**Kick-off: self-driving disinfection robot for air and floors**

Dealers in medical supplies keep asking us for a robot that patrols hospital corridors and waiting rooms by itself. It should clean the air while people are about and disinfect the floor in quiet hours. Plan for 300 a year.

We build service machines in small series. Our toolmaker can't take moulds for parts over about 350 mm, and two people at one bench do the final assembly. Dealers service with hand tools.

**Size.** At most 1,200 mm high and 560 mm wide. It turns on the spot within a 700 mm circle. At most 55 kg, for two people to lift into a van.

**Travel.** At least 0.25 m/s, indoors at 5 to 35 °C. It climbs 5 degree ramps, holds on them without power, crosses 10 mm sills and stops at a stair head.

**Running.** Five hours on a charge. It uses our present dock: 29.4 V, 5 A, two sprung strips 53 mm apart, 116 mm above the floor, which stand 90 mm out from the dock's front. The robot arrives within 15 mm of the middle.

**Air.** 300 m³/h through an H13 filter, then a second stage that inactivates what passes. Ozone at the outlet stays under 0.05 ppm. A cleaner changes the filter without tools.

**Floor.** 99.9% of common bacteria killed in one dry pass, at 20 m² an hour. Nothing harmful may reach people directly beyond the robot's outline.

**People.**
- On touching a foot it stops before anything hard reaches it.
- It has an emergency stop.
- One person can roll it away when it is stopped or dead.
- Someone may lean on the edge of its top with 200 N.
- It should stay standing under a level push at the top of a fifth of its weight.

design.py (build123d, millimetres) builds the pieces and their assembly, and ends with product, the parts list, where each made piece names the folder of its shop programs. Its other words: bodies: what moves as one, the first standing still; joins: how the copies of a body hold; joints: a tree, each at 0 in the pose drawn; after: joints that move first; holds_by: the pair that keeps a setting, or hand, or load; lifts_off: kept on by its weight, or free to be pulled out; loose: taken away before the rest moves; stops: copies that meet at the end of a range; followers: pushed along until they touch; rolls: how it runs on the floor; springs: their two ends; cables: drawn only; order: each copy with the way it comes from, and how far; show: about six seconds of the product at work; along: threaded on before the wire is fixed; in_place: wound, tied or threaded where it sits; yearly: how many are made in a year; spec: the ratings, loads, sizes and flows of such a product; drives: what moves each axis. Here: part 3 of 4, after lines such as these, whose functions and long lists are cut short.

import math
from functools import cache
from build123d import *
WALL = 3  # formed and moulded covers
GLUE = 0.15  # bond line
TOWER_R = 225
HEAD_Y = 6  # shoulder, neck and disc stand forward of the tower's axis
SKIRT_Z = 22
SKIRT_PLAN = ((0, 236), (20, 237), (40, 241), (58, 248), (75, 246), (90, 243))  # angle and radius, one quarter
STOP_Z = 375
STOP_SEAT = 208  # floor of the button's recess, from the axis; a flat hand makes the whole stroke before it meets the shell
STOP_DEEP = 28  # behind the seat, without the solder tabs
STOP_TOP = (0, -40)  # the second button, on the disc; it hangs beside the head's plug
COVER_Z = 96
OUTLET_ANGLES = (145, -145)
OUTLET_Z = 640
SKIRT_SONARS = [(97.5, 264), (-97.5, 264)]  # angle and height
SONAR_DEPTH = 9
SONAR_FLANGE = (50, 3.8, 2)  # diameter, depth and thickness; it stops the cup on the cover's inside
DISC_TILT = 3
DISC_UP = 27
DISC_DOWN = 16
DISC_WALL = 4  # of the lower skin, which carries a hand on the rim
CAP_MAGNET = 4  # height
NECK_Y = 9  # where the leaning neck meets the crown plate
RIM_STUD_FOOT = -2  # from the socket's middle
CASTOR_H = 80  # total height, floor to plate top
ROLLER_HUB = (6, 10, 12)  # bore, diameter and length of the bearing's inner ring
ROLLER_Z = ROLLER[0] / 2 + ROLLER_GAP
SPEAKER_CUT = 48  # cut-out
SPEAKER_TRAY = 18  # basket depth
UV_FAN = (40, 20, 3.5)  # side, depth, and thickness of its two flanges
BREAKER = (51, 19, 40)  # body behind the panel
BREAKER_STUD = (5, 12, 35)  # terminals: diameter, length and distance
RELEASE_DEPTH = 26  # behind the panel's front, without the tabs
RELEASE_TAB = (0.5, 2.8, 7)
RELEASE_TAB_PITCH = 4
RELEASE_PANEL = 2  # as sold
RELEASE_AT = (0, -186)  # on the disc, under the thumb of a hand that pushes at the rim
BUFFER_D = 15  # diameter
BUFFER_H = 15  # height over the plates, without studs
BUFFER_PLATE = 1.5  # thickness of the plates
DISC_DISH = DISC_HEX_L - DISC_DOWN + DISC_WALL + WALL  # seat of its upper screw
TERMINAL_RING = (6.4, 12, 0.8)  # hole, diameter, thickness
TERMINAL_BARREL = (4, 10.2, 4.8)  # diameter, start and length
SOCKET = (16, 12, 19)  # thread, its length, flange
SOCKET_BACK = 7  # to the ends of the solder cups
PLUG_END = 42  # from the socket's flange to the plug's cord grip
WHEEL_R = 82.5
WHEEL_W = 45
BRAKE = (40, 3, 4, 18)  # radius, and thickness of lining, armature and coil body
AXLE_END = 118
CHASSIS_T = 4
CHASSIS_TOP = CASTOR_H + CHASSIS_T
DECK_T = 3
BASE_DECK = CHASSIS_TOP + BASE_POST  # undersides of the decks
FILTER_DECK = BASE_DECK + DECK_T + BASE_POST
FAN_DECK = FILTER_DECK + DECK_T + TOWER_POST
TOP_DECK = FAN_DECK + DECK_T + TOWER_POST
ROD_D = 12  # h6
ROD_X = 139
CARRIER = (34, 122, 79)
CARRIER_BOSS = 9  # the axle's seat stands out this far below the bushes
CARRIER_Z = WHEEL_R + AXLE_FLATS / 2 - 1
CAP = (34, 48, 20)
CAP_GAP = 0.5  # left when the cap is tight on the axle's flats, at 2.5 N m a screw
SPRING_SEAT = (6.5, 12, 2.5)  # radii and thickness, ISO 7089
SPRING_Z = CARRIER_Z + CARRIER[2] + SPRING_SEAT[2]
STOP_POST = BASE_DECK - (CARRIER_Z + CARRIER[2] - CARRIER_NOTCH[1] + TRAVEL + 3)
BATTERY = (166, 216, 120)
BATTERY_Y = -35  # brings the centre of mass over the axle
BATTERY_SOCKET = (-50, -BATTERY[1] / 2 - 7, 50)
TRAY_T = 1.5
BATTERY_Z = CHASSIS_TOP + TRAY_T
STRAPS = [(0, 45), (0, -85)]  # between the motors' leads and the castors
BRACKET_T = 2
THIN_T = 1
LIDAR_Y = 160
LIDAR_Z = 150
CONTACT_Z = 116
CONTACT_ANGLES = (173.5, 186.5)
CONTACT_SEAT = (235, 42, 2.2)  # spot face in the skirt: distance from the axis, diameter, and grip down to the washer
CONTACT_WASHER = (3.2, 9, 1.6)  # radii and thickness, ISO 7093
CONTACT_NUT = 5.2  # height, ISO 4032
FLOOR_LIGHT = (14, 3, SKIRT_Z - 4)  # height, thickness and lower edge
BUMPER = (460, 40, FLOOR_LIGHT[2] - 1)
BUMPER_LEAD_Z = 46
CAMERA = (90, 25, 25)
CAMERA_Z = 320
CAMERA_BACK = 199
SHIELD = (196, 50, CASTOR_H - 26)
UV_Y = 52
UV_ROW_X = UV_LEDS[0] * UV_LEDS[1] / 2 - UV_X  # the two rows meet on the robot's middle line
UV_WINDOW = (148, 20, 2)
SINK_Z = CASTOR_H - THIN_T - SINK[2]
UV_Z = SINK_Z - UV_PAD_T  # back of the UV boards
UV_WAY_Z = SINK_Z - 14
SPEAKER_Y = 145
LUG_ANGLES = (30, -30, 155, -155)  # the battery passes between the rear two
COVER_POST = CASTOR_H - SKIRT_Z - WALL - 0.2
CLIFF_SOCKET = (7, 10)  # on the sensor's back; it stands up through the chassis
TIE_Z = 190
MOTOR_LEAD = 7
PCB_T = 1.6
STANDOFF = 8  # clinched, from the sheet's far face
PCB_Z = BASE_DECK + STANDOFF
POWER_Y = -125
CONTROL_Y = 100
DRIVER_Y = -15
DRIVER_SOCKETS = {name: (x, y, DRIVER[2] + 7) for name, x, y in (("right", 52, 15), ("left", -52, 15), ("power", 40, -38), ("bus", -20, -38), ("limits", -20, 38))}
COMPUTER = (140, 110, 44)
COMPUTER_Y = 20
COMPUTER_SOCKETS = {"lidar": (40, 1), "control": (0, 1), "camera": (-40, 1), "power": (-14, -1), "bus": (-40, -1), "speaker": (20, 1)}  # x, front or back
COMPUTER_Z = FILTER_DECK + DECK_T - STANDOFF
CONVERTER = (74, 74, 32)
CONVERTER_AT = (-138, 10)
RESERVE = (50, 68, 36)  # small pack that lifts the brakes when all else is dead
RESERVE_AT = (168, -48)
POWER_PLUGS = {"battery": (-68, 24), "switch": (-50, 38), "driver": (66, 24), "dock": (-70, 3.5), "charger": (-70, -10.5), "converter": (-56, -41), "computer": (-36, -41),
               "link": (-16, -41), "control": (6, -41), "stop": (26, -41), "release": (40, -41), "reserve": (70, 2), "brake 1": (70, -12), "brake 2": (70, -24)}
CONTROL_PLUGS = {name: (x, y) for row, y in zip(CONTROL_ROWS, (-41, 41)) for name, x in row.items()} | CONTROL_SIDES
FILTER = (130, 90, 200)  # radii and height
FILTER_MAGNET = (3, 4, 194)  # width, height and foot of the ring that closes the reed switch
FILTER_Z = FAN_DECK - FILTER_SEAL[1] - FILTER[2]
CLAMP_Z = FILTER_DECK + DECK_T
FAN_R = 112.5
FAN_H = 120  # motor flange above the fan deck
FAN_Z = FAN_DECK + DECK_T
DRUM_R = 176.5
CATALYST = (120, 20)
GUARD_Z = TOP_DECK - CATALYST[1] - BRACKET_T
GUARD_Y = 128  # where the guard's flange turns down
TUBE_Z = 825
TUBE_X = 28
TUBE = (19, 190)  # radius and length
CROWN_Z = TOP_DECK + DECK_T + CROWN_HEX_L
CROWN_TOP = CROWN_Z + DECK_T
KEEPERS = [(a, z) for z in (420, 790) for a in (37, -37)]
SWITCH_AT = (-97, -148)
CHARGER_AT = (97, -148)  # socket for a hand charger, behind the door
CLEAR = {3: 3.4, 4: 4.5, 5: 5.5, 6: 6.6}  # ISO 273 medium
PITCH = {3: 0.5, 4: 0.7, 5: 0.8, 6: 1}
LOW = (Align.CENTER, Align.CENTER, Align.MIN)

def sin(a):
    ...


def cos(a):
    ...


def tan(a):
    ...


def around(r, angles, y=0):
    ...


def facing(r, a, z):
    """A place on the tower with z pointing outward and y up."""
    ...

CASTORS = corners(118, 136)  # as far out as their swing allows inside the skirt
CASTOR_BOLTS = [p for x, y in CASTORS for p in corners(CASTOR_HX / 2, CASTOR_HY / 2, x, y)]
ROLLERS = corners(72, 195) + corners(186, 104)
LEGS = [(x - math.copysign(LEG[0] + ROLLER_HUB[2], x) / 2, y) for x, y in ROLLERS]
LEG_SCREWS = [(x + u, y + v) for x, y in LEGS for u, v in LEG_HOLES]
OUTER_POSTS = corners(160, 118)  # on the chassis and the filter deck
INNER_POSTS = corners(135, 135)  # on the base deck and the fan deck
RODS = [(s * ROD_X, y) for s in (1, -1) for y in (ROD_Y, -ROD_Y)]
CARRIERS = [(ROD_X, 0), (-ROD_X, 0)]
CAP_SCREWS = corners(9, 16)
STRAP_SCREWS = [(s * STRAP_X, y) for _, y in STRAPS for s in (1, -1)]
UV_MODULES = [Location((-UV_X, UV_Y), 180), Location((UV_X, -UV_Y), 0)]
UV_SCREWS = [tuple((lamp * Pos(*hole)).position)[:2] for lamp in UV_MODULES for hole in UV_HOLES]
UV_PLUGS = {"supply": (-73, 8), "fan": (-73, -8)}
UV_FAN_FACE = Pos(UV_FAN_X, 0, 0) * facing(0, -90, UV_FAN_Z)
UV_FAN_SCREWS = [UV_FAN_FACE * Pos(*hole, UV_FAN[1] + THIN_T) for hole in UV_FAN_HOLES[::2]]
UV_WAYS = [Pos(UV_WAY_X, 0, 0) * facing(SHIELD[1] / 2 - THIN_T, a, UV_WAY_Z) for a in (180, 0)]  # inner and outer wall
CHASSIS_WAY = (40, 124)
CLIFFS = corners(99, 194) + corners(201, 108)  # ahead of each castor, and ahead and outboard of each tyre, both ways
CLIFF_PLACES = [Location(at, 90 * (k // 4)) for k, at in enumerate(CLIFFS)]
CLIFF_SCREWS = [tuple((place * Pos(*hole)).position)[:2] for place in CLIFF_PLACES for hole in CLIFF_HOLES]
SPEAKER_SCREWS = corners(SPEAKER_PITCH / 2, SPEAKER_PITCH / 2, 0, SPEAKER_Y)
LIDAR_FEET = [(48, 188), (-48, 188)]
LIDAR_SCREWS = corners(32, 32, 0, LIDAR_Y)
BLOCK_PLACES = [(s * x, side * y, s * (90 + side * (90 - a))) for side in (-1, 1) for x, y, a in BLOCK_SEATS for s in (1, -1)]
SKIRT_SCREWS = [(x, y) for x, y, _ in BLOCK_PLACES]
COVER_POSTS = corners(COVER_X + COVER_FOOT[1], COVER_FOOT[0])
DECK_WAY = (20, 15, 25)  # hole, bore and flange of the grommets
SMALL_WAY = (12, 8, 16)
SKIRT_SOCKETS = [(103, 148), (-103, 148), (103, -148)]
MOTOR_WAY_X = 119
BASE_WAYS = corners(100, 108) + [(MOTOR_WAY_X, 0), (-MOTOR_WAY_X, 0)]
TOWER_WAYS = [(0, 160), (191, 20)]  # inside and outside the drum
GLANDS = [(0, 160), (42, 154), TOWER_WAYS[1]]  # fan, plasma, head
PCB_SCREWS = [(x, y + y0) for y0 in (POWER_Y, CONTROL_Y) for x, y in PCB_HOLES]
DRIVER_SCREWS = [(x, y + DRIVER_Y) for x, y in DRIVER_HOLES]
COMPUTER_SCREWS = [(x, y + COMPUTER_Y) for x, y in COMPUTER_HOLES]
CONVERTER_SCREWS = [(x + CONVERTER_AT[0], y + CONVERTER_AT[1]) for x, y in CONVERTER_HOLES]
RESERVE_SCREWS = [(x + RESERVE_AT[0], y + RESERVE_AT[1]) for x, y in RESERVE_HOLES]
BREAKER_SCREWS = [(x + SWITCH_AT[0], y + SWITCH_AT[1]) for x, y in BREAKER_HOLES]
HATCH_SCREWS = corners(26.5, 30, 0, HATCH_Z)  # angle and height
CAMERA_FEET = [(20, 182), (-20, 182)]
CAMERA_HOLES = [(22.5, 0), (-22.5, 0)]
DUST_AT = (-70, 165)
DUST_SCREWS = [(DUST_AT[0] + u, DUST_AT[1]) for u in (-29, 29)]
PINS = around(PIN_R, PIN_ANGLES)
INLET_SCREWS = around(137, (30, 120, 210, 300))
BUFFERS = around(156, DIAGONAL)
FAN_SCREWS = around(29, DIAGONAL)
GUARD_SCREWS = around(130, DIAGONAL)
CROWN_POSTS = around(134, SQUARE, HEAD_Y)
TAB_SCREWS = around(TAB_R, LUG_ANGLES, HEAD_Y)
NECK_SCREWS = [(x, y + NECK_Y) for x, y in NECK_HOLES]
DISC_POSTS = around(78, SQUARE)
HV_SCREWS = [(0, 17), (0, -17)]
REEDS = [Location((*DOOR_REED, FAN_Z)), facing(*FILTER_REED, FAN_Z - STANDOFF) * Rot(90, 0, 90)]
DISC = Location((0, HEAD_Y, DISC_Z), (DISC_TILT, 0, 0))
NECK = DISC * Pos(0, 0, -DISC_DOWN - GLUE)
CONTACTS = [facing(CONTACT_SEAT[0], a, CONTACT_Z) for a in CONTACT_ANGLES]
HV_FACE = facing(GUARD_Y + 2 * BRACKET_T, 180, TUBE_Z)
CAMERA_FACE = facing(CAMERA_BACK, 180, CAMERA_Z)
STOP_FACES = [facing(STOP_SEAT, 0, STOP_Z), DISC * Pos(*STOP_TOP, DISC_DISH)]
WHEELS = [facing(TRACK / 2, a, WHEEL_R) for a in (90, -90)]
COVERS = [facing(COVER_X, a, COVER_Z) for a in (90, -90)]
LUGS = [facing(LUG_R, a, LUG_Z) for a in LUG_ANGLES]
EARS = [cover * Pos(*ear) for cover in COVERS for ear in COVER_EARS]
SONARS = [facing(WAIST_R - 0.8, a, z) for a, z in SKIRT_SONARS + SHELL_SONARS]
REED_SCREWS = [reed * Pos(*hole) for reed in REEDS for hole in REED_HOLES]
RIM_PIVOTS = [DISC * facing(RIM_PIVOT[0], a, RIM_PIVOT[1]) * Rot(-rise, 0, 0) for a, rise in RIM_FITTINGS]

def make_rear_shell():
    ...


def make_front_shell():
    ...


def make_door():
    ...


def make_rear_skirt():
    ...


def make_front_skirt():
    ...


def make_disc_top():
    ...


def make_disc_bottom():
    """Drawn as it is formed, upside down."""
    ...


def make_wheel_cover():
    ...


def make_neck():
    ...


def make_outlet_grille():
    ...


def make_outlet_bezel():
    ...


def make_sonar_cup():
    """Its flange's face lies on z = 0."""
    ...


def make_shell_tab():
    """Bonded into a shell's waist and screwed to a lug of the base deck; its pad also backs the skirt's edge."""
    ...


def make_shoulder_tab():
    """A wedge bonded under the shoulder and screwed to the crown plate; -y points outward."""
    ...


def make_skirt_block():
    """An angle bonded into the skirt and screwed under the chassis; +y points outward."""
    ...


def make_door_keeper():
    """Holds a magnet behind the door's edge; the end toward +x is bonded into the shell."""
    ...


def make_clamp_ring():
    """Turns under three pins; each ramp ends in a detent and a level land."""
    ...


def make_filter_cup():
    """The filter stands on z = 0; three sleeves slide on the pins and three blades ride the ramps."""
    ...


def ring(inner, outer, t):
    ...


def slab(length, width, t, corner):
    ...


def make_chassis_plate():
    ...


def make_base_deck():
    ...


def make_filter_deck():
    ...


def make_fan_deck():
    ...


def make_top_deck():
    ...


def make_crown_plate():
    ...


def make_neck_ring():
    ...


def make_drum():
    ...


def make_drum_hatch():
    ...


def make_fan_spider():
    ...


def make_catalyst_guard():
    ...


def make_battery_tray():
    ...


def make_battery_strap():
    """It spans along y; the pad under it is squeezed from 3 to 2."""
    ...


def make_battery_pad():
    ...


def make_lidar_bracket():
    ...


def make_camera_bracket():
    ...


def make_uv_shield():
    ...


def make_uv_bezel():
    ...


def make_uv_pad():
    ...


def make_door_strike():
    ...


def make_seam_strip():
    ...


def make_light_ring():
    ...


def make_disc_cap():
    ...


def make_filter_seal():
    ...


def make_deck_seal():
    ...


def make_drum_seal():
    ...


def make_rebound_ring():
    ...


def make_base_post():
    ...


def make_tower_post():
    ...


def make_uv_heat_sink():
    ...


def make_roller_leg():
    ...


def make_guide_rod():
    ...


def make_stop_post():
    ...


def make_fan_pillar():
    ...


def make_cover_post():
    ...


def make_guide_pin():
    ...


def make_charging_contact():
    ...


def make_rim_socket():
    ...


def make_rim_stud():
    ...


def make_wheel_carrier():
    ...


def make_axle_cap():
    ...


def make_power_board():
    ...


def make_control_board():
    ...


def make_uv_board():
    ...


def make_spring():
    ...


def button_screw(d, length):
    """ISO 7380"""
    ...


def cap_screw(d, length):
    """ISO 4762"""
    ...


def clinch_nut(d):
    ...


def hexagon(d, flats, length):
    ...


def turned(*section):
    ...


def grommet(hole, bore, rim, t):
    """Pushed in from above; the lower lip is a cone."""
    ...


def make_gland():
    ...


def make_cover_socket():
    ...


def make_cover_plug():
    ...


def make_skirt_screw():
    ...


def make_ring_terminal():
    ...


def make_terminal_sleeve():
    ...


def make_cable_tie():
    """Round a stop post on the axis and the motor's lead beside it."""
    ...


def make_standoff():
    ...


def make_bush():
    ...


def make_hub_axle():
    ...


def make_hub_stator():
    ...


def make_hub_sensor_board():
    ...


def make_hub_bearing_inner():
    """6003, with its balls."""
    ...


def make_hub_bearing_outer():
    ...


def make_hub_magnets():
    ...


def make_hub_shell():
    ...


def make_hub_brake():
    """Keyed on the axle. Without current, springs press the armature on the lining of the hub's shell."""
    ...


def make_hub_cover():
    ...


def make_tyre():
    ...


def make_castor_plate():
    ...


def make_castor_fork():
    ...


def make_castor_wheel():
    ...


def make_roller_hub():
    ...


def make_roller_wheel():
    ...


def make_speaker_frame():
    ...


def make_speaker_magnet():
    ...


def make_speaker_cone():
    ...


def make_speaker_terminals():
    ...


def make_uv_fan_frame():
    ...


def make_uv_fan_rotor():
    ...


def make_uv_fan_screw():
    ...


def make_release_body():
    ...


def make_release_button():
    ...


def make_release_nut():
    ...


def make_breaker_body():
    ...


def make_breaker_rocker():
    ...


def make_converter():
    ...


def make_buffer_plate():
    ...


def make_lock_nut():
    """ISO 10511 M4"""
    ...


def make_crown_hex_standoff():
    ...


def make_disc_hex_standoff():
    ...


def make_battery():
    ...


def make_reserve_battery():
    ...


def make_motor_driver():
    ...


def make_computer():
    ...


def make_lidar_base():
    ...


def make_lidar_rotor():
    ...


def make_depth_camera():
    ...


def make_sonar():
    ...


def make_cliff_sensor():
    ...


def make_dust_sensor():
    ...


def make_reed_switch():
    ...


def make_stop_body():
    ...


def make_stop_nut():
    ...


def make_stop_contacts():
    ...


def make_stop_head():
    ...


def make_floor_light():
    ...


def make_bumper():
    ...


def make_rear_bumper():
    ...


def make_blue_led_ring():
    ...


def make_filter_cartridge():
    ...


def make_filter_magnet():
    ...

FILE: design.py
def make_catalyst():
    r, height = CATALYST
    with BuildSketch() as frame:
        Circle(r)
        for x, y in GUARD_SCREWS:  # ears
            SlotCenterPoint((0.9 * x, 0.9 * y), (x, y), 16)
        with Locations(*GUARD_SCREWS):
            Circle(CLEAR[4] / 2, mode=Mode.SUBTRACT)
    cell = RegularPolygon(5, 6, major_radius=False).wire()
    cells = [p * cell for p in HexLocations(5.5, 25, 23) if p.position.length < r - 14]
    with BuildPart() as honeycomb:
        extrude(Face(frame.face().outer_wire(), frame.face().inner_wires() + cells), amount=height, dir=(0, 0, 1), clean=False)
    return honeycomb.part


# The fan stands on z = 0, the top of the fan deck.
def make_inlet_ring():
    with BuildPart() as inlet:
        with BuildSketch(Plane.XZ):
            with BuildLine():
                FilletPolyline((143, 0.5), (73, 0.5), (73, 26), radius=18)
            trace(line_width=1)
        revolve(axis=Axis.Z)
        with Locations(*INLET_SCREWS):
            Hole(CLEAR[4] / 2)
    return inlet.part


def make_fan_impeller():
    with BuildPart() as impeller:
        with BuildSketch(Plane.XZ):  # shroud
            with BuildLine():
                FilletPolyline((77, 23), (77, 41), (FAN_R, 41), radius=12)
            trace(line_width=2)
        revolve(axis=Axis.Z)
        with BuildSketch(Plane.XY.offset(41)):  # seven blades, curved backward
            for k in range(7):
                SlotArc(ThreePointArc(*[around(r, [360 * k / 7 - lag])[0] for r, lag in ((72, 0), (92, 22), (FAN_R - 3, 42))]), 2)
        extrude(amount=50)
        add(turned((0, 56), (36, 56), (46, 64), (46, 90), (FAN_R, 90), (FAN_R, 93), (46, 93), (46, 102), (40, 102), (40, 64), (4, 64), (4, 110), (0, 110)))  # back plate, rotor bell and shaft
    return impeller.part


def make_fan_stator():
    with BuildPart() as stator:
        add(turned((4.05, 64.1), (12, 64.1), (12, 104), (46, 104), (46, FAN_H), (0, FAN_H), (0, 110.1), (4.05, 110.1)))
        with Locations((0, 0, 84)):
            with PolarLocations(25, 12):
                Box(28, 10, 26)
        with Locations(*[(x, y, FAN_H) for x, y in FAN_SCREWS]):
            Hole(2, 9)
    return stator.part


# A plasma tube seats on z = 0 with its stud toward -z.
def make_plasma_base():
    return turned((0, -12), (3, -12), (3, -BRACKET_T), (11.5, -BRACKET_T), (11.5, 0), (20, 0), (20, 15), (0, 15))


def make_plasma_glass():
    r, length = TUBE
    with BuildPart() as glass:
        for inset, mode in ((0, Mode.ADD), (1.5, Mode.SUBTRACT)):
            with BuildPart(mode=mode) as tube:
                with Locations((0, 0, 15)):
                    Cylinder(r - inset, length - 15 - inset, align=LOW)
                fillet(tube.edges().sort_by(Axis.Z)[-1], 14 - inset)
    return glass.part


def make_hv_module():
    with BuildPart() as module:
        add(slab(100, 50, 30, 4))
        with Locations(*HV_SCREWS):
            Hole(2, 10)
        with GridLocations(2 * TUBE_X, 0, 2, 1):
            Hole(3, 12)
    return module.part


# ======== Assembly
FLIP = Rot(180, 0, 0)
SPEAKER = Pos(0, SPEAKER_Y, CASTOR_H) * Rot(0, 0, -90) * FLIP
SWITCH = Pos(*SWITCH_AT, FILTER_DECK)
RELEASE = DISC * Pos(*RELEASE_AT, DISC_UP)
CHARGER = Pos(*CHARGER_AT, FILTER_DECK)
ROLLER_PLACES = [Location((x, y, ROLLER_Z), (0, math.copysign(90, x), 0)) for x, y in ROLLERS]
BASE_TOP = BASE_DECK + DECK_T
SOCKETS = [*(Pos(x, y, BASE_TOP) * FLIP for x, y in SKIRT_SOCKETS), Pos(0, HEAD_Y, CROWN_Z)]
HATCH_PLACES = [facing(DRUM_R, a, FAN_Z + z) for a, z in HATCH_SCREWS]
STRAP_Z = BATTERY_Z + TRAY_T
CAP_Z = CARRIER_Z - CAP_GAP - CAP[2]
BEZEL_Z = UV_Z - PCB_T - 3
UV_BOARDS = [lamp * Pos(0, 0, UV_Z) * FLIP for lamp in UV_MODULES]
UV_GROMMETS = [lamp * way for lamp in UV_MODULES for way in UV_WAYS][:3]  # the rear lamp's lead crosses the front lamp
BLOCKS = [Pos(x, y, CASTOR_H) * Rot(0, 0, a) * FLIP for x, y, a in BLOCK_PLACES]
KEEPER_PLACES = [facing(TOWER_R - WALL - 4.3, a, z) * Rot(0, 0, 0 if a > 0 else 180) for a, z in KEEPERS]
TUBES = [HV_FACE * Pos(x, 0, -BRACKET_T) * FLIP for x in (TUBE_X, -TUBE_X)]
CONTACT_BACKS = [contact * Rot(0, 0, turn) * FLIP * Pos(0, 0, CONTACT_SEAT[2]) for contact, turn in zip(CONTACTS, (180, 0))]
TERMINALS = [back * Pos(0, 0, CONTACT_WASHER[2] + CONTACT_NUT) for back in CONTACT_BACKS]
SOLE_Z = SKIRT_Z + 0.1  # underside of the wheel covers at their screws
CAP_MAGNET_Z = DISC_DISH + 2.2  # on the screws' heads


def on(places, z):
    return [Pos(x, y, z) for x, y in places]


def under(places, z):
    return [Pos(x, y, z) * FLIP for x, y in places]


def copies(piece, places, then=Location()):
    return [place * then * piece for place in places]


if __name__ == "__main__":
    assembly = Compound(children=[
        Pos(0, 0, CASTOR_H) * make_chassis_plate(),  # Chassis plate-1
        *copies(clinch_nut(6), on(CASTOR_BOLTS, CHASSIS_TOP)),  # Castor nut
        *copies(make_castor_plate(), on(CASTORS, CASTOR_H), Rot(0, 0, 90)),  # Castor plate
        *copies(make_castor_fork(), on(CASTORS, CASTOR_H), Rot(0, 0, 90)),  # Castor fork
        *copies(make_castor_wheel(), on(CASTORS, CASTOR_H), Rot(0, 0, 90)),  # Castor wheel
        *copies(button_screw(6, 12), under(CASTOR_BOLTS, CASTOR_H - 2)),  # Castor screw
        *copies(make_roller_leg(), on(LEGS, CASTOR_H)),  # Roller leg
        *copies(button_screw(4, 12), on(LEG_SCREWS, CHASSIS_TOP)),  # Leg screw
        *copies(make_roller_hub(), ROLLER_PLACES),  # Roller hub
        *copies(make_roller_wheel(), ROLLER_PLACES),  # Roller wheel
        *copies(button_screw(6, 25), ROLLER_PLACES, Pos(0, 0, ROLLER_HUB[2] / 2)),  # Roller screw
        Pos(*CHASSIS_WAY, CASTOR_H) * grommet(*SMALL_WAY, CHASSIS_T),  # Chassis grommet-1
        *copies(make_cover_post(), on(COVER_POSTS, CASTOR_H - COVER_POST)),  # Cover post
        *copies(button_screw(4, 10), on(COVER_POSTS, CHASSIS_TOP) + under(COVER_POSTS, SOLE_Z)),  # Cover screw
        *copies(make_uv_shield(), UV_MODULES, Pos(0, 0, CASTOR_H - THIN_T)),  # UV shield
        *copies(grommet(*SMALL_WAY, THIN_T), UV_GROMMETS),  # Shield grommet
        *copies(make_uv_fan_frame(), UV_MODULES, UV_FAN_FACE),  # UV fan frame
        *copies(make_uv_fan_rotor(), UV_MODULES, UV_FAN_FACE),  # UV fan rotor
        *copies(make_uv_fan_screw(), [lamp * place for lamp in UV_MODULES for place in UV_FAN_SCREWS]),  # UV fan screw
        *copies(make_uv_heat_sink(), UV_MODULES, Pos(0, 0, SINK_Z)),  # UV heat sink
        *copies(make_uv_pad(), UV_MODULES, Pos(0, 0, UV_Z)),  # UV pad
        *copies(make_uv_board(), UV_BOARDS),  # UV board
        *copies(make_uv_bezel(), UV_MODULES, Pos(0, 0, BEZEL_Z)),  # UV bezel
        *copies(slab(*UV_WINDOW, 1), UV_MODULES, Pos(UV_ROW_X, 0, BEZEL_Z) * FLIP),  # Quartz window
        *copies(cap_screw(3, 40), under(UV_SCREWS, BEZEL_Z)),  # UV screw
        *copies(make_cliff_sensor(), CLIFF_PLACES, Pos(0, 0, CASTOR_H) * FLIP),  # Cliff sensor
        *copies(button_screw(3, 5), under(CLIFF_SCREWS, CASTOR_H - 2)),  # Cliff screw
        SPEAKER * make_speaker_frame(),  # Speaker frame-1
        SPEAKER * make_speaker_magnet(),  # Speaker magnet-1
        SPEAKER * make_speaker_cone(),  # Speaker cone-1
        SPEAKER * make_speaker_terminals(),  # Speaker terminals-1
        *copies(button_screw(3, 6), under(SPEAKER_SCREWS, CASTOR_H - 0.8)),  # Speaker screw
        *copies(make_guide_rod(), on(RODS, CHASSIS_TOP)),  # Guide rod
        *copies(button_screw(6, 16), under(RODS + OUTER_POSTS, CASTOR_H)),  # Chassis screw
        *copies(make_rebound_ring(), on(RODS, CHASSIS_TOP)),  # Rebound ring

        *copies(make_wheel_carrier(), on(CARRIERS, CARRIER_Z)),  # Wheel carrier
        *copies(make_bush(), under(RODS, CARRIER_Z + CARRIER_BOSS) + on(RODS, CARRIER_Z + CARRIER[2])),  # Bush
        *copies(ring(*SPRING_SEAT), on(RODS, CARRIER_Z + CARRIER[2])),  # Spring seat
        *copies(make_axle_cap(), on(CARRIERS, CAP_Z)),  # Axle cap
        *copies(cap_screw(5, 30), under([(x + u, v) for x, _ in CARRIERS for u, v in CAP_SCREWS], CAP_Z)),  # Cap screw
        *copies(make_spring(), on(RODS, SPRING_Z)),  # Spring
        *copies(make_hub_axle(), WHEELS),  # Hub axle
        *copies(make_hub_stator(), WHEELS),  # Hub stator
        *copies(make_hub_sensor_board(), WHEELS),  # Hub encoder
        *copies(make_hub_bearing_inner(), [w * Pos(0, 0, z) for z in (-WHEEL_W / 2, 9) for w in WHEELS]),  # Hub bearing inner ring
        *copies(make_hub_bearing_outer(), [w * Pos(0, 0, z) for z in (-WHEEL_W / 2, 9) for w in WHEELS]),  # Hub bearing outer ring
        *copies(make_hub_magnets(), WHEELS),  # Hub rotor
        *copies(make_hub_shell(), WHEELS),  # Hub shell
        *copies(make_hub_cover(), WHEELS),  # Hub cover
        *copies(make_hub_brake(), WHEELS),  # Hub brake
        *copies(ring(BRAKE[0] - 14, *BRAKE[:2]), WHEELS, Pos(0, 0, WHEEL_W / 2)),  # Hub brake lining
        *copies(make_tyre(), WHEELS),  # Tyre
        Pos(0, BATTERY_Y, CHASSIS_TOP) * make_battery_tray(),  # Battery tray-1
        Pos(0, BATTERY_Y, BATTERY_Z) * make_battery(),  # Battery-1
        *copies(make_battery_pad(), on(STRAPS, BATTERY_Z + BATTERY[2] - 1)),  # Battery pad
        *copies(make_battery_strap(), on(STRAPS, BATTERY_Z), Rot(0, 0, 90)),  # Battery strap
        *copies(button_screw(4, 8), on(STRAP_SCREWS, STRAP_Z)),  # Strap screw
        Location() * make_lidar_bracket(),  # Lidar bracket-1
        *copies(button_screw(4, 6), on(LIDAR_FEET, CHASSIS_TOP + BRACKET_T)),  # Bracket screw
        *copies(clinch_nut(3), under(LIDAR_SCREWS, LIDAR_Z - BRACKET_T)),  # Lidar nut
        Pos(0, LIDAR_Y, LIDAR_Z) * make_lidar_base(),  # Lidar base-1
        Pos(0, LIDAR_Y, LIDAR_Z) * make_lidar_rotor(),  # Lidar rotor-1
        *copies(button_screw(3, 8), on(LIDAR_SCREWS, LIDAR_Z + 3)),  # Lidar screw
        *copies(make_base_post(), on(OUTER_POSTS, CHASSIS_TOP) + on(INNER_POSTS, BASE_TOP)),  # Base post
        Pos(0, 0, BASE_DECK) * make_base_deck(),  # Base deck-1
        *copies(clinch_nut(4), LUGS + EARS, Pos(0, 0, -DECK_T) * FLIP),  # Lug nut
        *copies(clinch_nut(4), under(DRIVER_SCREWS + CAMERA_FEET, BASE_DECK)),  # Base deck nut
        *copies(make_standoff(), on(PCB_SCREWS, BASE_DECK)),  # Board standoff
        *copies(grommet(*DECK_WAY, DECK_T), on(BASE_WAYS, BASE_DECK) + on(TOWER_WAYS, FILTER_DECK) + on(TOWER_WAYS[1:], TOP_DECK)),  # Grommet
        *copies(make_gland(), on(GLANDS, FAN_Z)),  # Cable gland
        *copies(hexagon(16, 24, 8), under(GLANDS, FAN_DECK)),  # Gland nut
        *copies(make_cover_socket(), SOCKETS),  # Cover socket
        *copies(hexagon(SOCKET[0], SOCKET[2], 3), SOCKETS, Pos(0, 0, DECK_T)),  # Socket nut
        *copies(make_cover_plug(), SOCKETS),  # Cover plug
        *copies(make_stop_post(), on(CARRIERS, BASE_DECK - STOP_POST)),  # Stop post
        *copies(make_cable_tie(), [Location(), Rot(0, 0, 180)], Pos(ROD_X, 0, TIE_Z)),  # Cable tie
        *copies(turned((0, -3), (4.2, -3), (5, 0), (0, 0)), on(CARRIERS, BASE_DECK - STOP_POST)),  # Bump stop
        *copies(button_screw(6, 16), under(INNER_POSTS, BASE_DECK) + under(OUTER_POSTS, FILTER_DECK) + under(INNER_POSTS, FAN_DECK)),  # Post screw
        *copies(button_screw(6, 16), on(CARRIERS + RODS + OUTER_POSTS, BASE_TOP)),  # Base deck screw
        Pos(0, DRIVER_Y, BASE_TOP) * make_motor_driver(),  # Motor driver-1
        *copies(button_screw(4, 8), on(DRIVER_SCREWS, BASE_TOP + 3) + on(CAMERA_FEET, BASE_TOP + BRACKET_T)),  # Mounting screw
        Pos(0, POWER_Y, PCB_Z) * make_power_board(),  # Power board-1
        Pos(0, CONTROL_Y, PCB_Z) * make_control_board(),  # Control board-1
        *copies(button_screw(3, 6), on(PCB_SCREWS, PCB_Z + PCB_T)),  # Board screw
        Location() * make_camera_bracket(),  # Camera bracket-1
        CAMERA_FACE * make_depth_camera(),  # Depth camera-1
        *copies(button_screw(3, 6), [CAMERA_FACE * p for p in under(CAMERA_HOLES, -BRACKET_T)]),  # Camera screw
        Pos(0, 0, FILTER_DECK) * make_filter_deck(),  # Filter deck-1
        *copies(button_screw(6, 16), on(INNER_POSTS, CLAMP_Z) + on(OUTER_POSTS, FAN_Z) + on(INNER_POSTS, TOP_DECK + DECK_T)),  # Deck screw
        *copies(make_standoff(), under(COMPUTER_SCREWS, CLAMP_Z)),  # Computer standoff
        Pos(0, COMPUTER_Y, COMPUTER_Z) * make_computer(),  # Computer-1
        *copies(button_screw(3, 6), under(COMPUTER_SCREWS, COMPUTER_Z - 2)),  # Computer screw
        *copies(clinch_nut(3), under(DUST_SCREWS, FILTER_DECK)),  # Dust sensor nut
        Pos(*DUST_AT, CLAMP_Z) * make_dust_sensor(),  # Dust sensor-1
        *copies(button_screw(3, 8), on(DUST_SCREWS, CLAMP_Z + 2)),  # Dust sensor screw
        SWITCH * make_breaker_body(),  # Main switch-1
        SWITCH * make_breaker_rocker(),  # Main switch rocker-1
        *copies(button_screw(3, 8), on(BREAKER_SCREWS, CLAMP_Z)),  # Switch screw
        CHARGER * make_cover_socket(),  # Charger socket-1
        CHARGER * Pos(0, 0, DECK_T) * hexagon(SOCKET[0], SOCKET[2], 3),  # Charger socket nut-1
        *copies(clinch_nut(3), under(RESERVE_SCREWS, FILTER_DECK)),  # Reserve nut
        Pos(*RESERVE_AT, CLAMP_Z) * make_reserve_battery(),  # Reserve battery-1
        *copies(button_screw(3, 8), on(RESERVE_SCREWS, CLAMP_Z + 2)),  # Reserve screw
        *copies(clinch_nut(4), on(CONVERTER_SCREWS, CLAMP_Z)),  # Converter nut
        Pos(*CONVERTER_AT, FILTER_DECK) * FLIP * make_converter(),  # Converter-1
        *copies(button_screw(4, 8), under(CONVERTER_SCREWS, FILTER_DECK - 3)),  # Converter screw
        Pos(0, 0, CLAMP_Z) * make_clamp_ring(),  # Clamp ring-1
        *copies(make_guide_pin(), on(PINS, CLAMP_Z)),  # Guide pin
        *copies(button_screw(4, 12), under(PINS, FILTER_DECK)),  # Pin screw
        Pos(0, 0, FILTER_Z) * make_filter_cup(),  # Filter cup-1
        Pos(0, 0, FILTER_Z) * make_filter_cartridge(),  # Filter cartridge-1
        Pos(0, 0, FILTER_Z + FILTER_MAGNET[2]) * make_filter_magnet(),  # Filter magnet-1
        Pos(0, 0, FILTER_Z + 10) * ring(FILTER[1] + 2, FILTER[1] + 10, FILTER[2] - 20),  # Carbon layer-1
        Pos(0, 0, FILTER_Z + 10) * ring(FILTER[0] - 2, FILTER[0] - 1, FILTER[2] - 20),  # Prefilter-1
        *copies(make_tower_post(), on(OUTER_POSTS, CLAMP_Z) + on(INNER_POSTS, FAN_Z)),  # Tower post
        Pos(0, 0, FAN_DECK) * make_fan_deck(),  # Fan deck-1
        Pos(0, 0, FAN_DECK) * FLIP * make_filter_seal(),  # Filter seal-1
        Pos(0, 0, FAN_DECK) * FLIP * make_deck_seal(),  # Deck seal-1
        Pos(0, 0, CLAMP_Z) * make_deck_seal(),  # Deck seal-2
        *copies(make_reed_switch(), REEDS),  # Reed switch
        *copies(clinch_nut(3), REED_SCREWS[:2], Pos(0, 0, -DECK_T) * FLIP),  # Reed nut
        *copies(make_standoff(), REED_SCREWS[2:], Pos(0, 0, -STANDOFF)),  # Reed standoff
        *copies(button_screw(3, 12), REED_SCREWS, Pos(0, 0, 6)),  # Reed screw
        Pos(0, 0, FAN_Z) * make_inlet_ring(),  # Inlet ring-1
        *copies(clinch_nut(4), under(INLET_SCREWS, FAN_DECK)),  # Inlet nut
        *copies(button_screw(4, 6), on(INLET_SCREWS, FAN_Z + 1)),  # Inlet screw
        *copies(make_buffer_plate(), on(BUFFERS, FAN_Z) + under(BUFFERS, FAN_Z + BUFFER_H)),  # Buffer plate
        *copies(ring(0, BUFFER_D / 2, BUFFER_H - 2 * BUFFER_PLATE), on(BUFFERS, FAN_Z + BUFFER_PLATE)),  # Buffer rubber
        *copies(make_lock_nut(), under(BUFFERS, FAN_DECK)),  # Buffer nut
        *copies(make_fan_pillar(), on(BUFFERS, FAN_Z + BUFFER_H)),  # Fan pillar
        Pos(0, 0, FAN_Z + FAN_H) * make_fan_spider(),  # Fan spider-1
        Pos(0, 0, FAN_Z) * make_fan_stator(),  # Fan stator-1
        Pos(0, 0, FAN_Z) * make_fan_impeller(),  # Fan impeller-1
        *copies(button_screw(4, 10), on(FAN_SCREWS + BUFFERS, FAN_Z + FAN_H + DECK_T)),  # Spider screw
        Pos(0, 0, FAN_Z) * make_drum(),  # Drum-1
        *copies(clinch_nut(4), HATCH_PLACES, Pos(0, 0, -THIN_T - 0.02) * FLIP),  # Hatch nut
        Pos(0, 0, FAN_Z) * make_drum_hatch(),  # Drum hatch-1
        *copies(button_screw(4, 6), HATCH_PLACES, Pos(0, 0, THIN_T)),  # Hatch screw
        Pos(0, 0, TOP_DECK) * FLIP * make_drum_seal(),  # Drum seal-1
        Pos(0, 0, TOP_DECK) * make_top_deck(),  # Top deck-1
        *copies(clinch_nut(4), on(GUARD_SCREWS, TOP_DECK + DECK_T)),  # Guard nut
        Pos(0, 0, GUARD_Z + BRACKET_T) * make_catalyst(),  # Ozone catalyst-1
        Pos(0, 0, GUARD_Z) * make_catalyst_guard(),  # Catalyst guard-1
        *copies(cap_screw(4, 30), under(GUARD_SCREWS, GUARD_Z)),  # Guard screw
        HV_FACE * make_hv_module(),  # High voltage module-1
        *copies(button_screw(4, 10), [HV_FACE * p for p in under(HV_SCREWS, -BRACKET_T)]),  # Module screw
        *copies(make_plasma_base(), TUBES),  # Plasma tube base
        *copies(make_plasma_glass(), TUBES),  # Plasma tube glass
        *copies(ring(TUBE[0] - 2, TUBE[0] - 1.5, TUBE[1] - 35), TUBES, Pos(0, 0, 15)),  # Plasma electrode
        *copies(ring(TUBE[0], TUBE[0] + 0.5, TUBE[1] - 55), TUBES, Pos(0, 0, 35)),  # Plasma mesh
        *copies(make_crown_hex_standoff(), on(CROWN_POSTS, TOP_DECK + DECK_T)),  # Crown standoff
        *copies(button_screw(4, 10), under(CROWN_POSTS, TOP_DECK) + on(CROWN_POSTS, CROWN_TOP)),  # Crown screw
        Pos(0, 0, CROWN_Z) * make_crown_plate(),  # Crown plate-1
        *copies(clinch_nut(4), under(TAB_SCREWS + NECK_SCREWS, CROWN_Z)),  # Crown nut
        *copies(make_wheel_cover(), COVERS),  # Wheel cover
        *copies(button_screw(4, 8), LUGS + EARS, Pos(0, 0, WALL)),  # Lug screw
        Location() * make_rear_shell(),  # Rear shell-1
        Location() * make_front_shell(),  # Front shell-1
        *copies(make_shell_tab(), LUGS),  # Shell tab
        *copies(make_shoulder_tab(), [Pos(x, y, CROWN_TOP) * Rot(0, 0, a) for (x, y), a in zip(TAB_SCREWS, LUG_ANGLES)]),  # Shoulder tab
        *copies(button_screw(4, 8), on(TAB_SCREWS, CROWN_TOP + WALL)),  # Tab screw
        *copies(make_seam_strip(), [facing(TOWER_R - WALL - 2.2, a, z) for a in (90, -90) for z in (540, 730)]),  # Seam strip
        *copies(make_stop_body(), STOP_FACES),  # Stop button body
        *copies(make_stop_head(), STOP_FACES),  # Stop button head
        *copies(make_stop_nut(), STOP_FACES, Pos(0, 0, 2 - WALL)),  # Stop button nut
        *copies(make_stop_contacts(), STOP_FACES),  # Stop button contacts
        *copies(make_door_keeper(), KEEPER_PLACES),  # Door keeper
        *copies(ring(0, 5, 3), KEEPER_PLACES + [facing(TOWER_R - WALL - GLUE - 3, 0, FAN_Z + 7)]),  # Magnet
        Location() * make_door(),  # Door-1
        *copies(make_door_strike(), KEEPER_PLACES, Pos(0, 0, 3.1)),  # Door strike
        *copies(make_outlet_grille(), [facing(0, a, OUTLET_Z) for a in OUTLET_ANGLES]),  # Outlet grille
        *copies(make_outlet_bezel(), [facing(0, a, OUTLET_Z) for a in OUTLET_ANGLES]),  # Outlet bezel
        Location() * make_rear_skirt(),  # Rear skirt-1
        Location() * make_front_skirt(),  # Front skirt-1
        *copies(make_skirt_block(), BLOCKS),  # Skirt block
        *copies(make_skirt_screw(), under(SKIRT_SCREWS, CASTOR_H - WALL)),  # Skirt screw
        *copies(make_sonar_cup(), SONARS, Pos(0, 0, -SONAR_FLANGE[1])),  # Sonar cup
        *copies(make_sonar(), SONARS, Pos(0, 0, -SONAR_DEPTH)),  # Sonar
        *copies(make_floor_light(), [Rot(0, 0, 180), Location()], Pos(0, 0, FLOOR_LIGHT[2])),  # Floor light
        Pos(0, 0, BUMPER[2]) * make_bumper(),  # Bumper-1
        Pos(0, 0, BUMPER[2]) * make_rear_bumper(),  # Rear bumper-1
        *copies(make_charging_contact(), CONTACTS),  # Charging contact
        *copies(ring(*CONTACT_WASHER), CONTACT_BACKS),  # Contact washer
        *copies(hexagon(6, 10, CONTACT_NUT), CONTACT_BACKS, Pos(0, 0, CONTACT_WASHER[2])),  # Contact nut
        *copies(make_ring_terminal(), TERMINALS),  # Ring terminal
        *copies(make_terminal_sleeve(), TERMINALS),  # Terminal sleeve
        *copies(hexagon(6, 10, 3), TERMINALS, Pos(0, 0, TERMINAL_RING[2])),  # Terminal nut
        NECK * make_neck(),  # Neck-1
        Pos(0, NECK_Y, CROWN_TOP + WALL) * make_neck_ring(),  # Neck ring-1
        *copies(button_screw(4, 12), on(NECK_SCREWS, CROWN_TOP + WALL + DECK_T)),  # Neck screw
        DISC * FLIP * make_disc_bottom(),  # Disc bottom-1
        DISC * FLIP * Pos(0, 0, DISC_DOWN + GLUE) * make_light_ring(),  # Light ring-1
        DISC * Pos(0, 0, DISC_WALL - DISC_DOWN) * make_blue_led_ring(),  # Blue LED ring-1
        *copies(make_disc_hex_standoff(), [DISC * p for p in on(DISC_POSTS, DISC_WALL - DISC_DOWN)]),  # Disc standoff
        *copies(button_screw(4, 10), [DISC * p for p in under(DISC_POSTS, -DISC_DOWN) + on(DISC_POSTS, DISC_DISH)]),  # Disc screw
        DISC * make_disc_top(),  # Disc top-1
        RELEASE * make_release_body(),  # Release button body-1
        RELEASE * make_release_button(),  # Release button-1
        RELEASE * Pos(0, 0, RELEASE_PANEL - WALL) * make_release_nut(),  # Release button nut-1
        *copies(ring(0, 5, CAP_MAGNET), [DISC * p for p in on(DISC_POSTS, CAP_MAGNET_Z)]),  # Cap magnet
        DISC * Pos(0, 0, CAP_MAGNET_Z + CAP_MAGNET) * make_disc_cap(),  # Disc cap-1
        *copies(make_rim_socket(), RIM_PIVOTS, Rot(0, -90, 0)),  # Rim socket
        *copies(make_rim_stud(), RIM_PIVOTS, Pos(0, 0, RIM_STUD_FOOT)),  # Rim stud
    ])


# ======== Harness
PLUG_Z = PCB_Z + PCB_T


def lead(d, finish, *points, start="frame"):
    """A cable along straight runs between the points, each corner rounded to four diameters where there is room."""
    points = [Vector(p) for p in points]
    runs = [b - a for a, b in zip(points, points[1:])]
    wanted = [0, *(4 * d * tan(a.get_angle(b) / 2) for a, b in zip(runs, runs[1:])), 0]
    share = [min(1, 0.96 * run.length / (a + b + 1e-9)) for run, a, b in zip(runs, wanted, wanted[1:])]
    cut = [0, *(w * min(a, b) for w, a, b in zip(wanted[1:], share, share[1:])), 0]
    marks = [(p, run.normalized()) for k, run in enumerate(runs) for p in (points[k] + run.normalized() * cut[k], points[k + 1] - run.normalized() * cut[k + 1])]
    return {"d": d, "finish": finish + " plastic", "through": [[start if k < 3 else "frame", [round(v, 2) for v in p], [round(v, 3) for v in way]] for k, (p, way) in enumerate(marks)]}


def twin(*points):
    """A red and a black wire side by side."""
    return [lead(1.6, colour, *[Vector(p) + (s, 0, 0.8 * s) for p in points]) for s, colour in ((1, "red"), (-1, "black"))]


def power(name):
    return (POWER_PLUGS[name][0], POWER_PLUGS[name][1] + POWER_Y, PLUG_Z)


def control(name):
    return (CONTROL_PLUGS[name][0], CONTROL_PLUGS[name][1] + CONTROL_Y, PLUG_Z)


def driver(name):
    x, y, z = DRIVER_SOCKETS[name]
    return (x, y + DRIVER_Y, z + BASE_TOP)


def computer(name):
    """The socket, and a point straight out from it."""
    x, side = COMPUTER_SOCKETS[name]
    return [(x, COMPUTER_Y + side * (COMPUTER[1] / 2 + out), COMPUTER_Z - COMPUTER[2] / 2) for out in (5, 30)]


def rise(plug, z):
    return [plug, (plug[0], plug[1], z)]


def shaft(way, beside, z0, z1):
    """An upright run through a grommet, beside its middle."""
    return [(way[0] + beside[0], way[1] + beside[1], z) for z in (z0, z1)]


def socket_tail(k, out, beside=0):
    """A point straight out from a cover's socket, and its solder cups."""
    return [tuple((SOCKETS[k] * Pos(beside, 0, -SOCKET_BACK - back)).position) for back in (out, 0)]


def service_loop(k, beside):
    """From a skirt's plug to its wall, with enough slack to work the plug while the skirt stands 200 off."""
    x, y = SKIRT_SOCKETS[k]
    loop = [(x, y, BASE_TOP - PLUG_END), (x, y, 158), (128, 82, 158), (128, 82, 100), (146, 168, 100)]
    return [(math.copysign(u, x) + beside, math.copysign(v, y), z) for u, v, z in loop]


def sonar_tail(k):
    return [tuple((SONARS[k] * Pos(0, 0, -SONAR_DEPTH - back)).position) for back in (37, 17)]


def reed_tail(k):
    return [tuple((REEDS[k] * Pos(out, 0, 3)).position) for out in (32, 11.5)]


def terminal_tail(k):
    return [tuple((TERMINALS[k] * Pos(sum(TERMINAL_BARREL[1:]) + out, 0, TERMINAL_BARREL[0] / 2)).position) for out in (16, 0)]


def lamp_tail(k, name, beside=0):
    """A point straight under a floor lamp's socket, and the socket."""
    x, y = UV_PLUGS[name]
    return [tuple((UV_BOARDS[k] * Pos(x, y + beside, PCB_T + out)).position) for out in (14, 0)]


def lamp_lead(k, beside):
    """From before the front lamp, through the shields' grommets, to a lamp's board."""
    front, rear = (UV_GROMMETS[n].position.X for n in (0, 2))
    tail = lamp_tail(k, "supply")
    way = [(front + beside, UV_Y + SHIELD[1]), *[(front + beside, 0), (rear, 0)] * k]
    return [*[(x, y, UV_WAY_Z) for x, y in way], (way[-1][0], tail[0][1] + 10, UV_WAY_Z), *tail]


def lamp_fan_lead(k, beside):
    return [*[tuple((UV_MODULES[k] * UV_FAN_FACE * Pos(UV_PLUGS["fan"][1] + beside, -UV_FAN[0] / 2 - out, 1)).position) for out in (0, 5)], *lamp_tail(k, "fan", beside)]


def in_disc(*places):
    """Points by radius, angle and height."""
    return [tuple((DISC * Pos(*around(r, [a])[0], z)).position) for r, a, z in places]

def harness():
    inner, outer = TOWER_WAYS
    led = in_disc((0, 0, 4), (45, 290, 4), (50, 200, 4), (60, 115, 4), (200, 115, 4), (200, 115, DISC_WALL + 1.5 - DISC_DOWN))
    tabs = [(RELEASE * Pos(RELEASE_TAB_PITCH / 2, out, -RELEASE_DEPTH - RELEASE_TAB[2] / 2)).position for out in (25, 0)]
    light, pack = FLOOR_LIGHT[2] + FLOOR_LIGHT[0], Vector(BATTERY_SOCKET) + (0, BATTERY_Y, BATTERY_Z)
    cables = [
        lead(9, "red", *rise(power("battery"), 315), (-85, -25, 315), (-165, -65, 315), *shaft(BASE_WAYS[2], (0, -2.5), 290, 205), (-92, -200, 180), pack - (0, 50, 0), pack),
        *[lead(4.5, "red", *rise(tuple(Vector(power("switch")) + (3.6 * s, 0, 0)), 322 + 4 * s), *shaft(SWITCH_AT, (s * BREAKER_STUD[2] / 2, 0), 322 + 4 * s, FILTER_DECK - BREAKER[2] - BREAKER_STUD[1])) for s in (1, -1)],
        lead(9, "red", *rise(power("driver"), 280), (95, -130, 350), *rise(driver("power"), 350)[::-1]),
        lead(7, "red", *rise(power("converter"), 295), (-125, -110, 330), *[(CONVERTER_AT[0], CONVERTER_AT[1] - CONVERTER[1] / 2 - out, FILTER_DECK - 12) for out in (40, 0)]),
        lead(4, "yellow", *rise(power("stop"), 300), (30, -90, 330), (30, -90, STOP_Z), (0, -120, STOP_Z), (0, STOP_DEEP - STOP_SEAT, STOP_Z)),  # reaches with the rear shell 200 off
        lead(5, "red", *rise(power("charger"), 285), (-40, -150, 340), *shaft(CHARGER_AT, (0, 0), 340, FILTER_DECK - SOCKET_BACK)),
        lead(4, "red", *rise(power("computer"), 300), *computer("power")[::-1]),
        lead(6, "red", *rise(power("control"), 290), (100, -70, 305), *rise(control("power"), 305)[::-1]),
        lead(5, "grey", *rise(power("link"), 295), *rise(control("link"), 295)[::-1]),
        lead(3, "grey", *rise(driver("limits"), 300), *rise(control("limits"), 300)[::-1]),
        lead(4, "grey", *rise(driver("bus"), 300), (-40, -80, 335), *computer("bus")[::-1]),
        lead(4, "grey", *rise(control("computer"), 300), (0, 115, 335), *computer("control")[::-1]),
        lead(4, "black", *computer("camera"), (-66, 165, CAMERA_Z), (-66, CAMERA_BACK + 12, CAMERA_Z), (-CAMERA[0] / 2, CAMERA_BACK + 12, CAMERA_Z)),
        lead(4, "black", *computer("lidar"), *shaft(BASE_WAYS[0], (4, -3), 370, 205), (70, LIDAR_Y, LIDAR_Z + 12), (38, LIDAR_Y, LIDAR_Z + 12)),
        lead(3, "black", *computer("speaker"), *shaft(BASE_WAYS[0], (0, 0), 350, 190), (50, SPEAKER_Y, CASTOR_H + SPEAKER_TRAY + 1.3), (SPEAKER_CUT / 2 - 1, SPEAKER_Y, CASTOR_H + SPEAKER_TRAY + 1.3)),
        lead(5, "black", *rise(control("fan"), 300), *shaft(inner, (0, 0), 350, FAN_Z + FAN_H + 21), *shaft((0, 0), (0, 0), FAN_Z + FAN_H + 21, FAN_Z + FAN_H)),
        lead(4, "red", *rise(control("plasma"), 300), *shaft(inner, (5, 0), 350, 450), *shaft(GLANDS[1], (0, 0), FAN_DECK - 50, TUBE_Z - 25)),
        lead(3, "grey", *rise(control("dust"), 300), *shaft(inner, (0, -5), 350, CLAMP_Z + 15), (DUST_AT[0] + 25, inner[1] - 5, CLAMP_Z + 15)),
        lead(3, "grey", *rise(control("filter"), 300), *shaft(inner, (-5, 0), 350, 450), Vector(reed_tail(1)[0]) - (0, 0, 60), *reed_tail(1)),
        lead(3, "grey", *rise(control("door"), 310), *shaft(outer, (0, -1.8), 310, FAN_Z + 36), (192, -75, FAN_Z + 36), (151, -151, FAN_Z + 17), *reed_tail(0)),
        # The leads of head and skirts part at the sockets in crown plate and base deck.
        lead(3, "black", *rise(control("blue"), 320), *shaft(outer, (-1.6, 0.9), 320, CROWN_Z - 26), *socket_tail(3, 19, -1.6)),
        lead(3, "yellow", *rise(power("release"), 300), (185, -60, 290), *shaft(outer, (1.6, 0.9), 290, CROWN_Z - 22), *socket_tail(3, 15, 1.6)),
        lead(3, "black", (0, HEAD_Y, CROWN_Z + PLUG_END), *led),
        *twin((3.5, HEAD_Y, CROWN_Z + PLUG_END), *in_disc((3.5, 90, 10), (60, 330, 10), (130, 325, 10)), *tabs),  # reaches with the disc's top lifted 100
        lead(3, "yellow", (1.5, HEAD_Y - 3.5, CROWN_Z + PLUG_END), *in_disc((3.9, 23, -6), (55, 70, -6), (58, 30, -26), *[(-STOP_TOP[1], 0, z) for z in (-26, DISC_DISH - STOP_DEEP)])),  # so does the stop button's
        lead(3, "black", *rise(control("green"), 315), (100, -30, 335), *socket_tail(2, 50)),
        lead(3, "black", *service_loop(0, 0), (101, 204, 105), *shaft((52, 224.5), (0, 0), 105, light)),
        lead(3, "black", *service_loop(2, 0), (101, -204, 105), *shaft((52, -224.5), (0, 0), 105, light)),
        lead(3, "grey", *service_loop(2, 3.2), (101, -204, 110), (24, -228, 110), *shaft((-52, -224), (0, 0), 110, BUMPER_LEAD_Z), (0, -220, BUMPER_LEAD_Z), (0, -SKIRT_PLAN[0][1] - GLUE, BUMPER_LEAD_Z)),
        lead(3, "grey", *service_loop(1, 0), (-101, 204, 105), *shaft((-52, 224), (0, 0), 105, BUMPER_LEAD_Z), (0, 220, BUMPER_LEAD_Z), (0, SKIRT_PLAN[0][1] + GLUE, BUMPER_LEAD_Z)),
    ]
    for k, (s, name) in enumerate(((1, "right"), (-1, "left"))):
        x, tied, (wx, wy) = s * MOTOR_WAY_X, s * (ROD_X - (ROD_D + MOTOR_LEAD) / 2), (CHASSIS_WAY[0] - 1.6 * s, CHASSIS_WAY[1])
        cables += [
            lead(7, "black", (s * AXLE_END, 0, WHEEL_R), (s * 94, 0, WHEEL_R), (s * 94, 0, 118), (s * 104, 26, 146), (tied, 0, TIE_Z - 16), (tied, 0, TIE_Z + 10), (x, 0, BASE_DECK - 10), (x, 0, 310), *rise(driver(name), 310)[::-1], start=name + " carrier"),
            lead(3, "black", *rise(tuple(Vector(driver(name)) - (5.5 * s, 0, 0)), 302 + 5 * k), (25, -90, 302 + 5 * k), *rise(power(f"brake {k + 1}"), 280)[::-1]),  # the brake's cores leave the motor's lead at its plug
            lead(3, ("red", "black")[k], *rise(tuple(Vector(power("dock")) + (2.5 * s, 0, 0)), 275), (-86 + 2 * s, -80, 275), (-86 + 2 * s, 140, 275), *[(-60, 162, 275), (80, 162, 275)] * (1 - k), *socket_tail(k, 26, -2.6 * s)),
            lead(3, ("red", "black")[k], *service_loop(k, -3.2 * s)[:-1], (s * 140, 168, CONTACT_Z), (s * 101, 204, CONTACT_Z), *terminal_tail(k)),
            lead(3, "white", *rise(control(f"uv {k + 1}"), 292), *shaft(BASE_WAYS[0], (4 * k - 5, -1 - 3 * k), 292, 140), (90, wy, 110), *shaft((wx, wy), (0, 0), 110, UV_WAY_Z), *lamp_lead(k, -1.6 * s)),
            *[lead(1.2, colour, *lamp_fan_lead(k, beside)) for colour, beside in (("red", -1), ("black", 1))],
            lead(3, "grey", *rise(control(f"sonar {k + 1}"), 315), *sonar_tail(2 + k)),  # plugged from behind, before the rear shell goes on
            lead(5, "grey", *rise(control(f"skirt {k + 1}"), 295), *socket_tail(k, 46, 1.6 * s)),
            lead(3, "grey", *service_loop(k, 3.2 * s), *shaft((s * 179, 141), (0, 0), 150, SKIRT_SONARS[0][1]), (s * 172, 23, SKIRT_SONARS[0][1]), *sonar_tail(k)[1:]),
        ]
    for k, (x, y) in enumerate(CLIFFS):
        quarter, flank = k % 4, k // 4
        past_post = [(math.copysign(160, x), math.copysign(96, y), 122)] * flank
        cables.append(lead(3, "grey", *rise(tuple(Vector(control(f"cliff {quarter + 1}")) + (4 * flank - 2, 0, 0)), 284), *shaft(BASE_WAYS[quarter], (4 * flank - 2, 4.5), 284, 135),
                           *past_post, *shaft((x, y), (0, 0), 120, CASTOR_H + CLIFF_SOCKET[1])))
    for k, colour in enumerate(("black", "red")):
        beside, z = (2 * k - 5, -1.5 - 3 * k), CLAMP_Z + 30 - 14 * k
        cables.append(lead(1.6, colour, *rise(tuple(Vector(power("reserve")) - (0, 2.5 * k, 0)), 290), (150 + 3 * k, -60, 300), *shaft(outer, beside, 320, z),
                           (outer[0] + beside[0], RESERVE_AT[1] + RESERVE[1] / 2, z)))
    for x in (TUBE_X, -TUBE_X):  # earth leads of the meshes
        cables.append(lead(2, "green", (math.copysign(2, x), GUARD_Y, TUBE_Z + HV_SCREWS[0][1]), (x / 4, GUARD_Y - 20, TUBE_Z + 22), (x, GUARD_Y - 40, TUBE_Z + 32), *shaft((x, GUARD_Y - 60), (0, 0), TUBE_Z + 32, TUBE_Z + TUBE[0] + 0.5)))
    return cables


# ======== Product
UP, DOWN, FRONT, BACK = [0, 0, 1], [0, 0, -1], [0, 1, 0], [0, -1, 0]
DISC_UPWARD, DISC_DOWNWARD = [0, -sin(DISC_TILT), cos(DISC_TILT)], [0, sin(DISC_TILT), -cos(DISC_TILT)]
WHITE, GREY, BLACK = "#f2f3f5 plastic", "#3a3d42 plastic", "#141416 plastic"
SHEET, BAR = "aluminium 5052-H32", "aluminium 6061-T6"
HUB = "hub servo motor 6.5 inch, 24 V 150 W, 5 N m, Hall sensors, 1024 line encoder and spring-applied brake 2.5 N m"
CASTOR = "low swivel castor for mobile robots, top plate 60 x 60, 65 x 20 polyurethane, 80 high, 50 kg"
LOUDSPEAKER = "full-range loudspeaker 52 x 52 x 32, 8 ohm, 5 W"
GUIDE_ROLLER = "polyurethane-coated ball bearing roller 6 x 40 x 10, inner ring 12 wide, 40 kg"
BUTTON = "panel push button 16 mm, momentary, flush, 3 A"
MAIN = "hydraulic-magnetic circuit breaker with rocker switch, 1-pole, 40 A, 80 V DC"
CONNECTOR = "keyed circular panel socket GX16, 8 pins, 4 A"
INLET = "keyed circular panel socket GX16, 2 pins, 7 A"
FAN = "EC external-rotor motor with backward-curved centrifugal fan 225 mm, 24 V 60 W, PWM input and speed output"
LAMP_FAN = "axial fan 40 x 40 x 20, 24 V 1.2 W, 15 m3/h"
LIDAR = "360 degree lidar 12 m with brushless motor, 5 V 2.5 W"
STOP = "emergency stop button 16 mm, 30 mm head, twist release, 2 NC"
TERMINAL = "crimp ring terminal M6, blue, 1.5-2.5 mm2"
BUFFER = "rubber buffer mount 15 x 15 M4, two studs 10 mm"
PLASMA = "dielectric barrier plasma tube 38 x 190, M6 stud"
CARTRIDGE = "H13 and carbon air filter cartridge 260 x 180 x 200, one end closed, with prefilter and magnet"
HUB_FIXED = ("Hub axle", "Hub stator", "Hub encoder", "Hub brake", "Hub bearing inner ring")
HUB_TURNING = ("Hub shell", "Hub rotor", "Hub cover", "Hub brake lining", "Tyre", "Hub bearing outer ring")


def each(name, last, first=1):
    return [f"{name}-{k}" for k in range(first, last + 1)]


def nth(k, *names):
    return [f"{name}-{k}" for name in names]


def hub(k, names):
    return nth(k, *names) + nth(k + 2, names[-1])


def made(material, finish, *names, **more):
    return {name: {"folder": name.lower().replace(" ", "_"), "material": material, "finish": finish, **more} for name in names}


def standard(size, *names):
    return {name: {"bought": size} for name in names}


def unit(name, material, finish, grams, *threads, **more):
    return {"bought": name, "material": material, "finish": finish, "grams": grams, **({"threads": list(threads)} if threads else {}), **more}


def thread(male, d, at, z0, z1, pitch=None):
    return {"male": male, "d": d, "pitch": pitch or PITCH[d], "from": [*at, z0], "to": [*at, z1]}


def joined(how, host, *guests):
    return [[guest, host, how] for guest in guests]


def put(way, travel, *names):
    return {"put": list(names), "from": way, "travel": travel}


def group(name, first, *steps):
    return {"group": name, "steps": [{"put": [first]}, *steps]}


def outward(a, sense=1):
    return [round(sense * sin(a), 5), round(-sense * cos(a), 5), 0]


def wheel_steps(k):
    return [
        group(f"carrier {k}", f"Wheel carrier-{k}", put(DOWN, 40, *each("Bush", 2 * k, 2 * k - 1)), put(UP, 40, *each("Bush", 2 * k + 4, 2 * k + 3))),
        put(UP, 170, f"@carrier {k}"), put(DOWN, 180, *hub(k, HUB_FIXED), *hub(k, HUB_TURNING)),
        put(DOWN, 100, f"Axle cap-{k}"), put(DOWN, 40, *each("Cap screw", 4 * k, 4 * k - 3)),
    ]


def roller_steps(k):
    way = [math.copysign(1, ROLLERS[k - 1][0]), 0, 0]
    return [group(f"leg {k}", f"Roller leg-{k}", put(way, 20, *nth(k, "Roller hub", "Roller wheel")), put(way, 30, f"Roller screw-{k}")), put(DOWN, 90, f"@leg {k}")]


def lamp_steps(k, *grommets):
    inboard = [2 * (k % 2) - 1, 0, 0]
    return [group(f"shield {k}", f"UV shield-{k}", *[put(way, 20, f"Shield grommet-{n}") for n, way in grommets],
                  put(DOWN, 60, *nth(k, "UV fan frame", "UV fan rotor")), put(inboard, 20, *each("UV fan screw", 2 * k, 2 * k - 1))), put(DOWN, 80, f"@shield {k}"),
            *[put(DOWN, 80, f"UV {name}-{k}") for name in ("heat sink", "pad", "board", "bezel")], put(DOWN, 80, *each("UV screw", 4 * k, 4 * k - 3)), put(DOWN, 60, f"Quartz window-{k}")]


def sonar_steps(places, first):
    return [put(outward(a, sense), 40, f"{name}-{k}") for k, (a, _) in enumerate(places, first) for name, sense in (("Sonar cup", -1), ("Sonar", 1))]


def contact_steps(k):
    out, back = (outward(CONTACT_ANGLES[k - 1], sense) for sense in (1, -1))
    stack = (["Contact washer"], ["Contact nut"], ["Ring terminal", "Terminal sleeve"], ["Terminal nut"])
    return [put(out, 30, f"Charging contact-{k}"), *[put(back, 20, *nth(k, *names)) for names in stack]]


def skirt_steps(k, way):
    return [*[put(outward(BLOCK_PLACES[n][2], -1), 40, f"Skirt block-{n + 1}") for n in range(4 * k - 4, 4 * k)], put(way, 250, f"Floor light-{k}")]


def swung(way, skirt):
    """A skirt comes in just clear of the floor, and its last move is a small turn about the wheel covers, up under the shell's edge."""
    return {"put": [skirt], "path": [[0, 30 * way[1], -3], [0, 230 * way[1], 0]], "turn": {"at": [0, 0, COVER_Z], "axis": [1, 0, 0], "angle": -2.5 * way[1]}}


def shell_steps(k):
    return [*[put(outward(LUG_ANGLES[n - 1], -1), 40, f"Shell tab-{n}") for n in (2 * k - 1, 2 * k)], put(DOWN, 40, *each("Shoulder tab", 2 * k, 2 * k - 1))]


LUG_WAYS = (*LUG_ANGLES, 90, 90, -90, -90)
SIDES = ((1, "right", 1), (2, "left", -1))

product = {
    "name": "Air and floor disinfection robot",
    "yearly": 300,
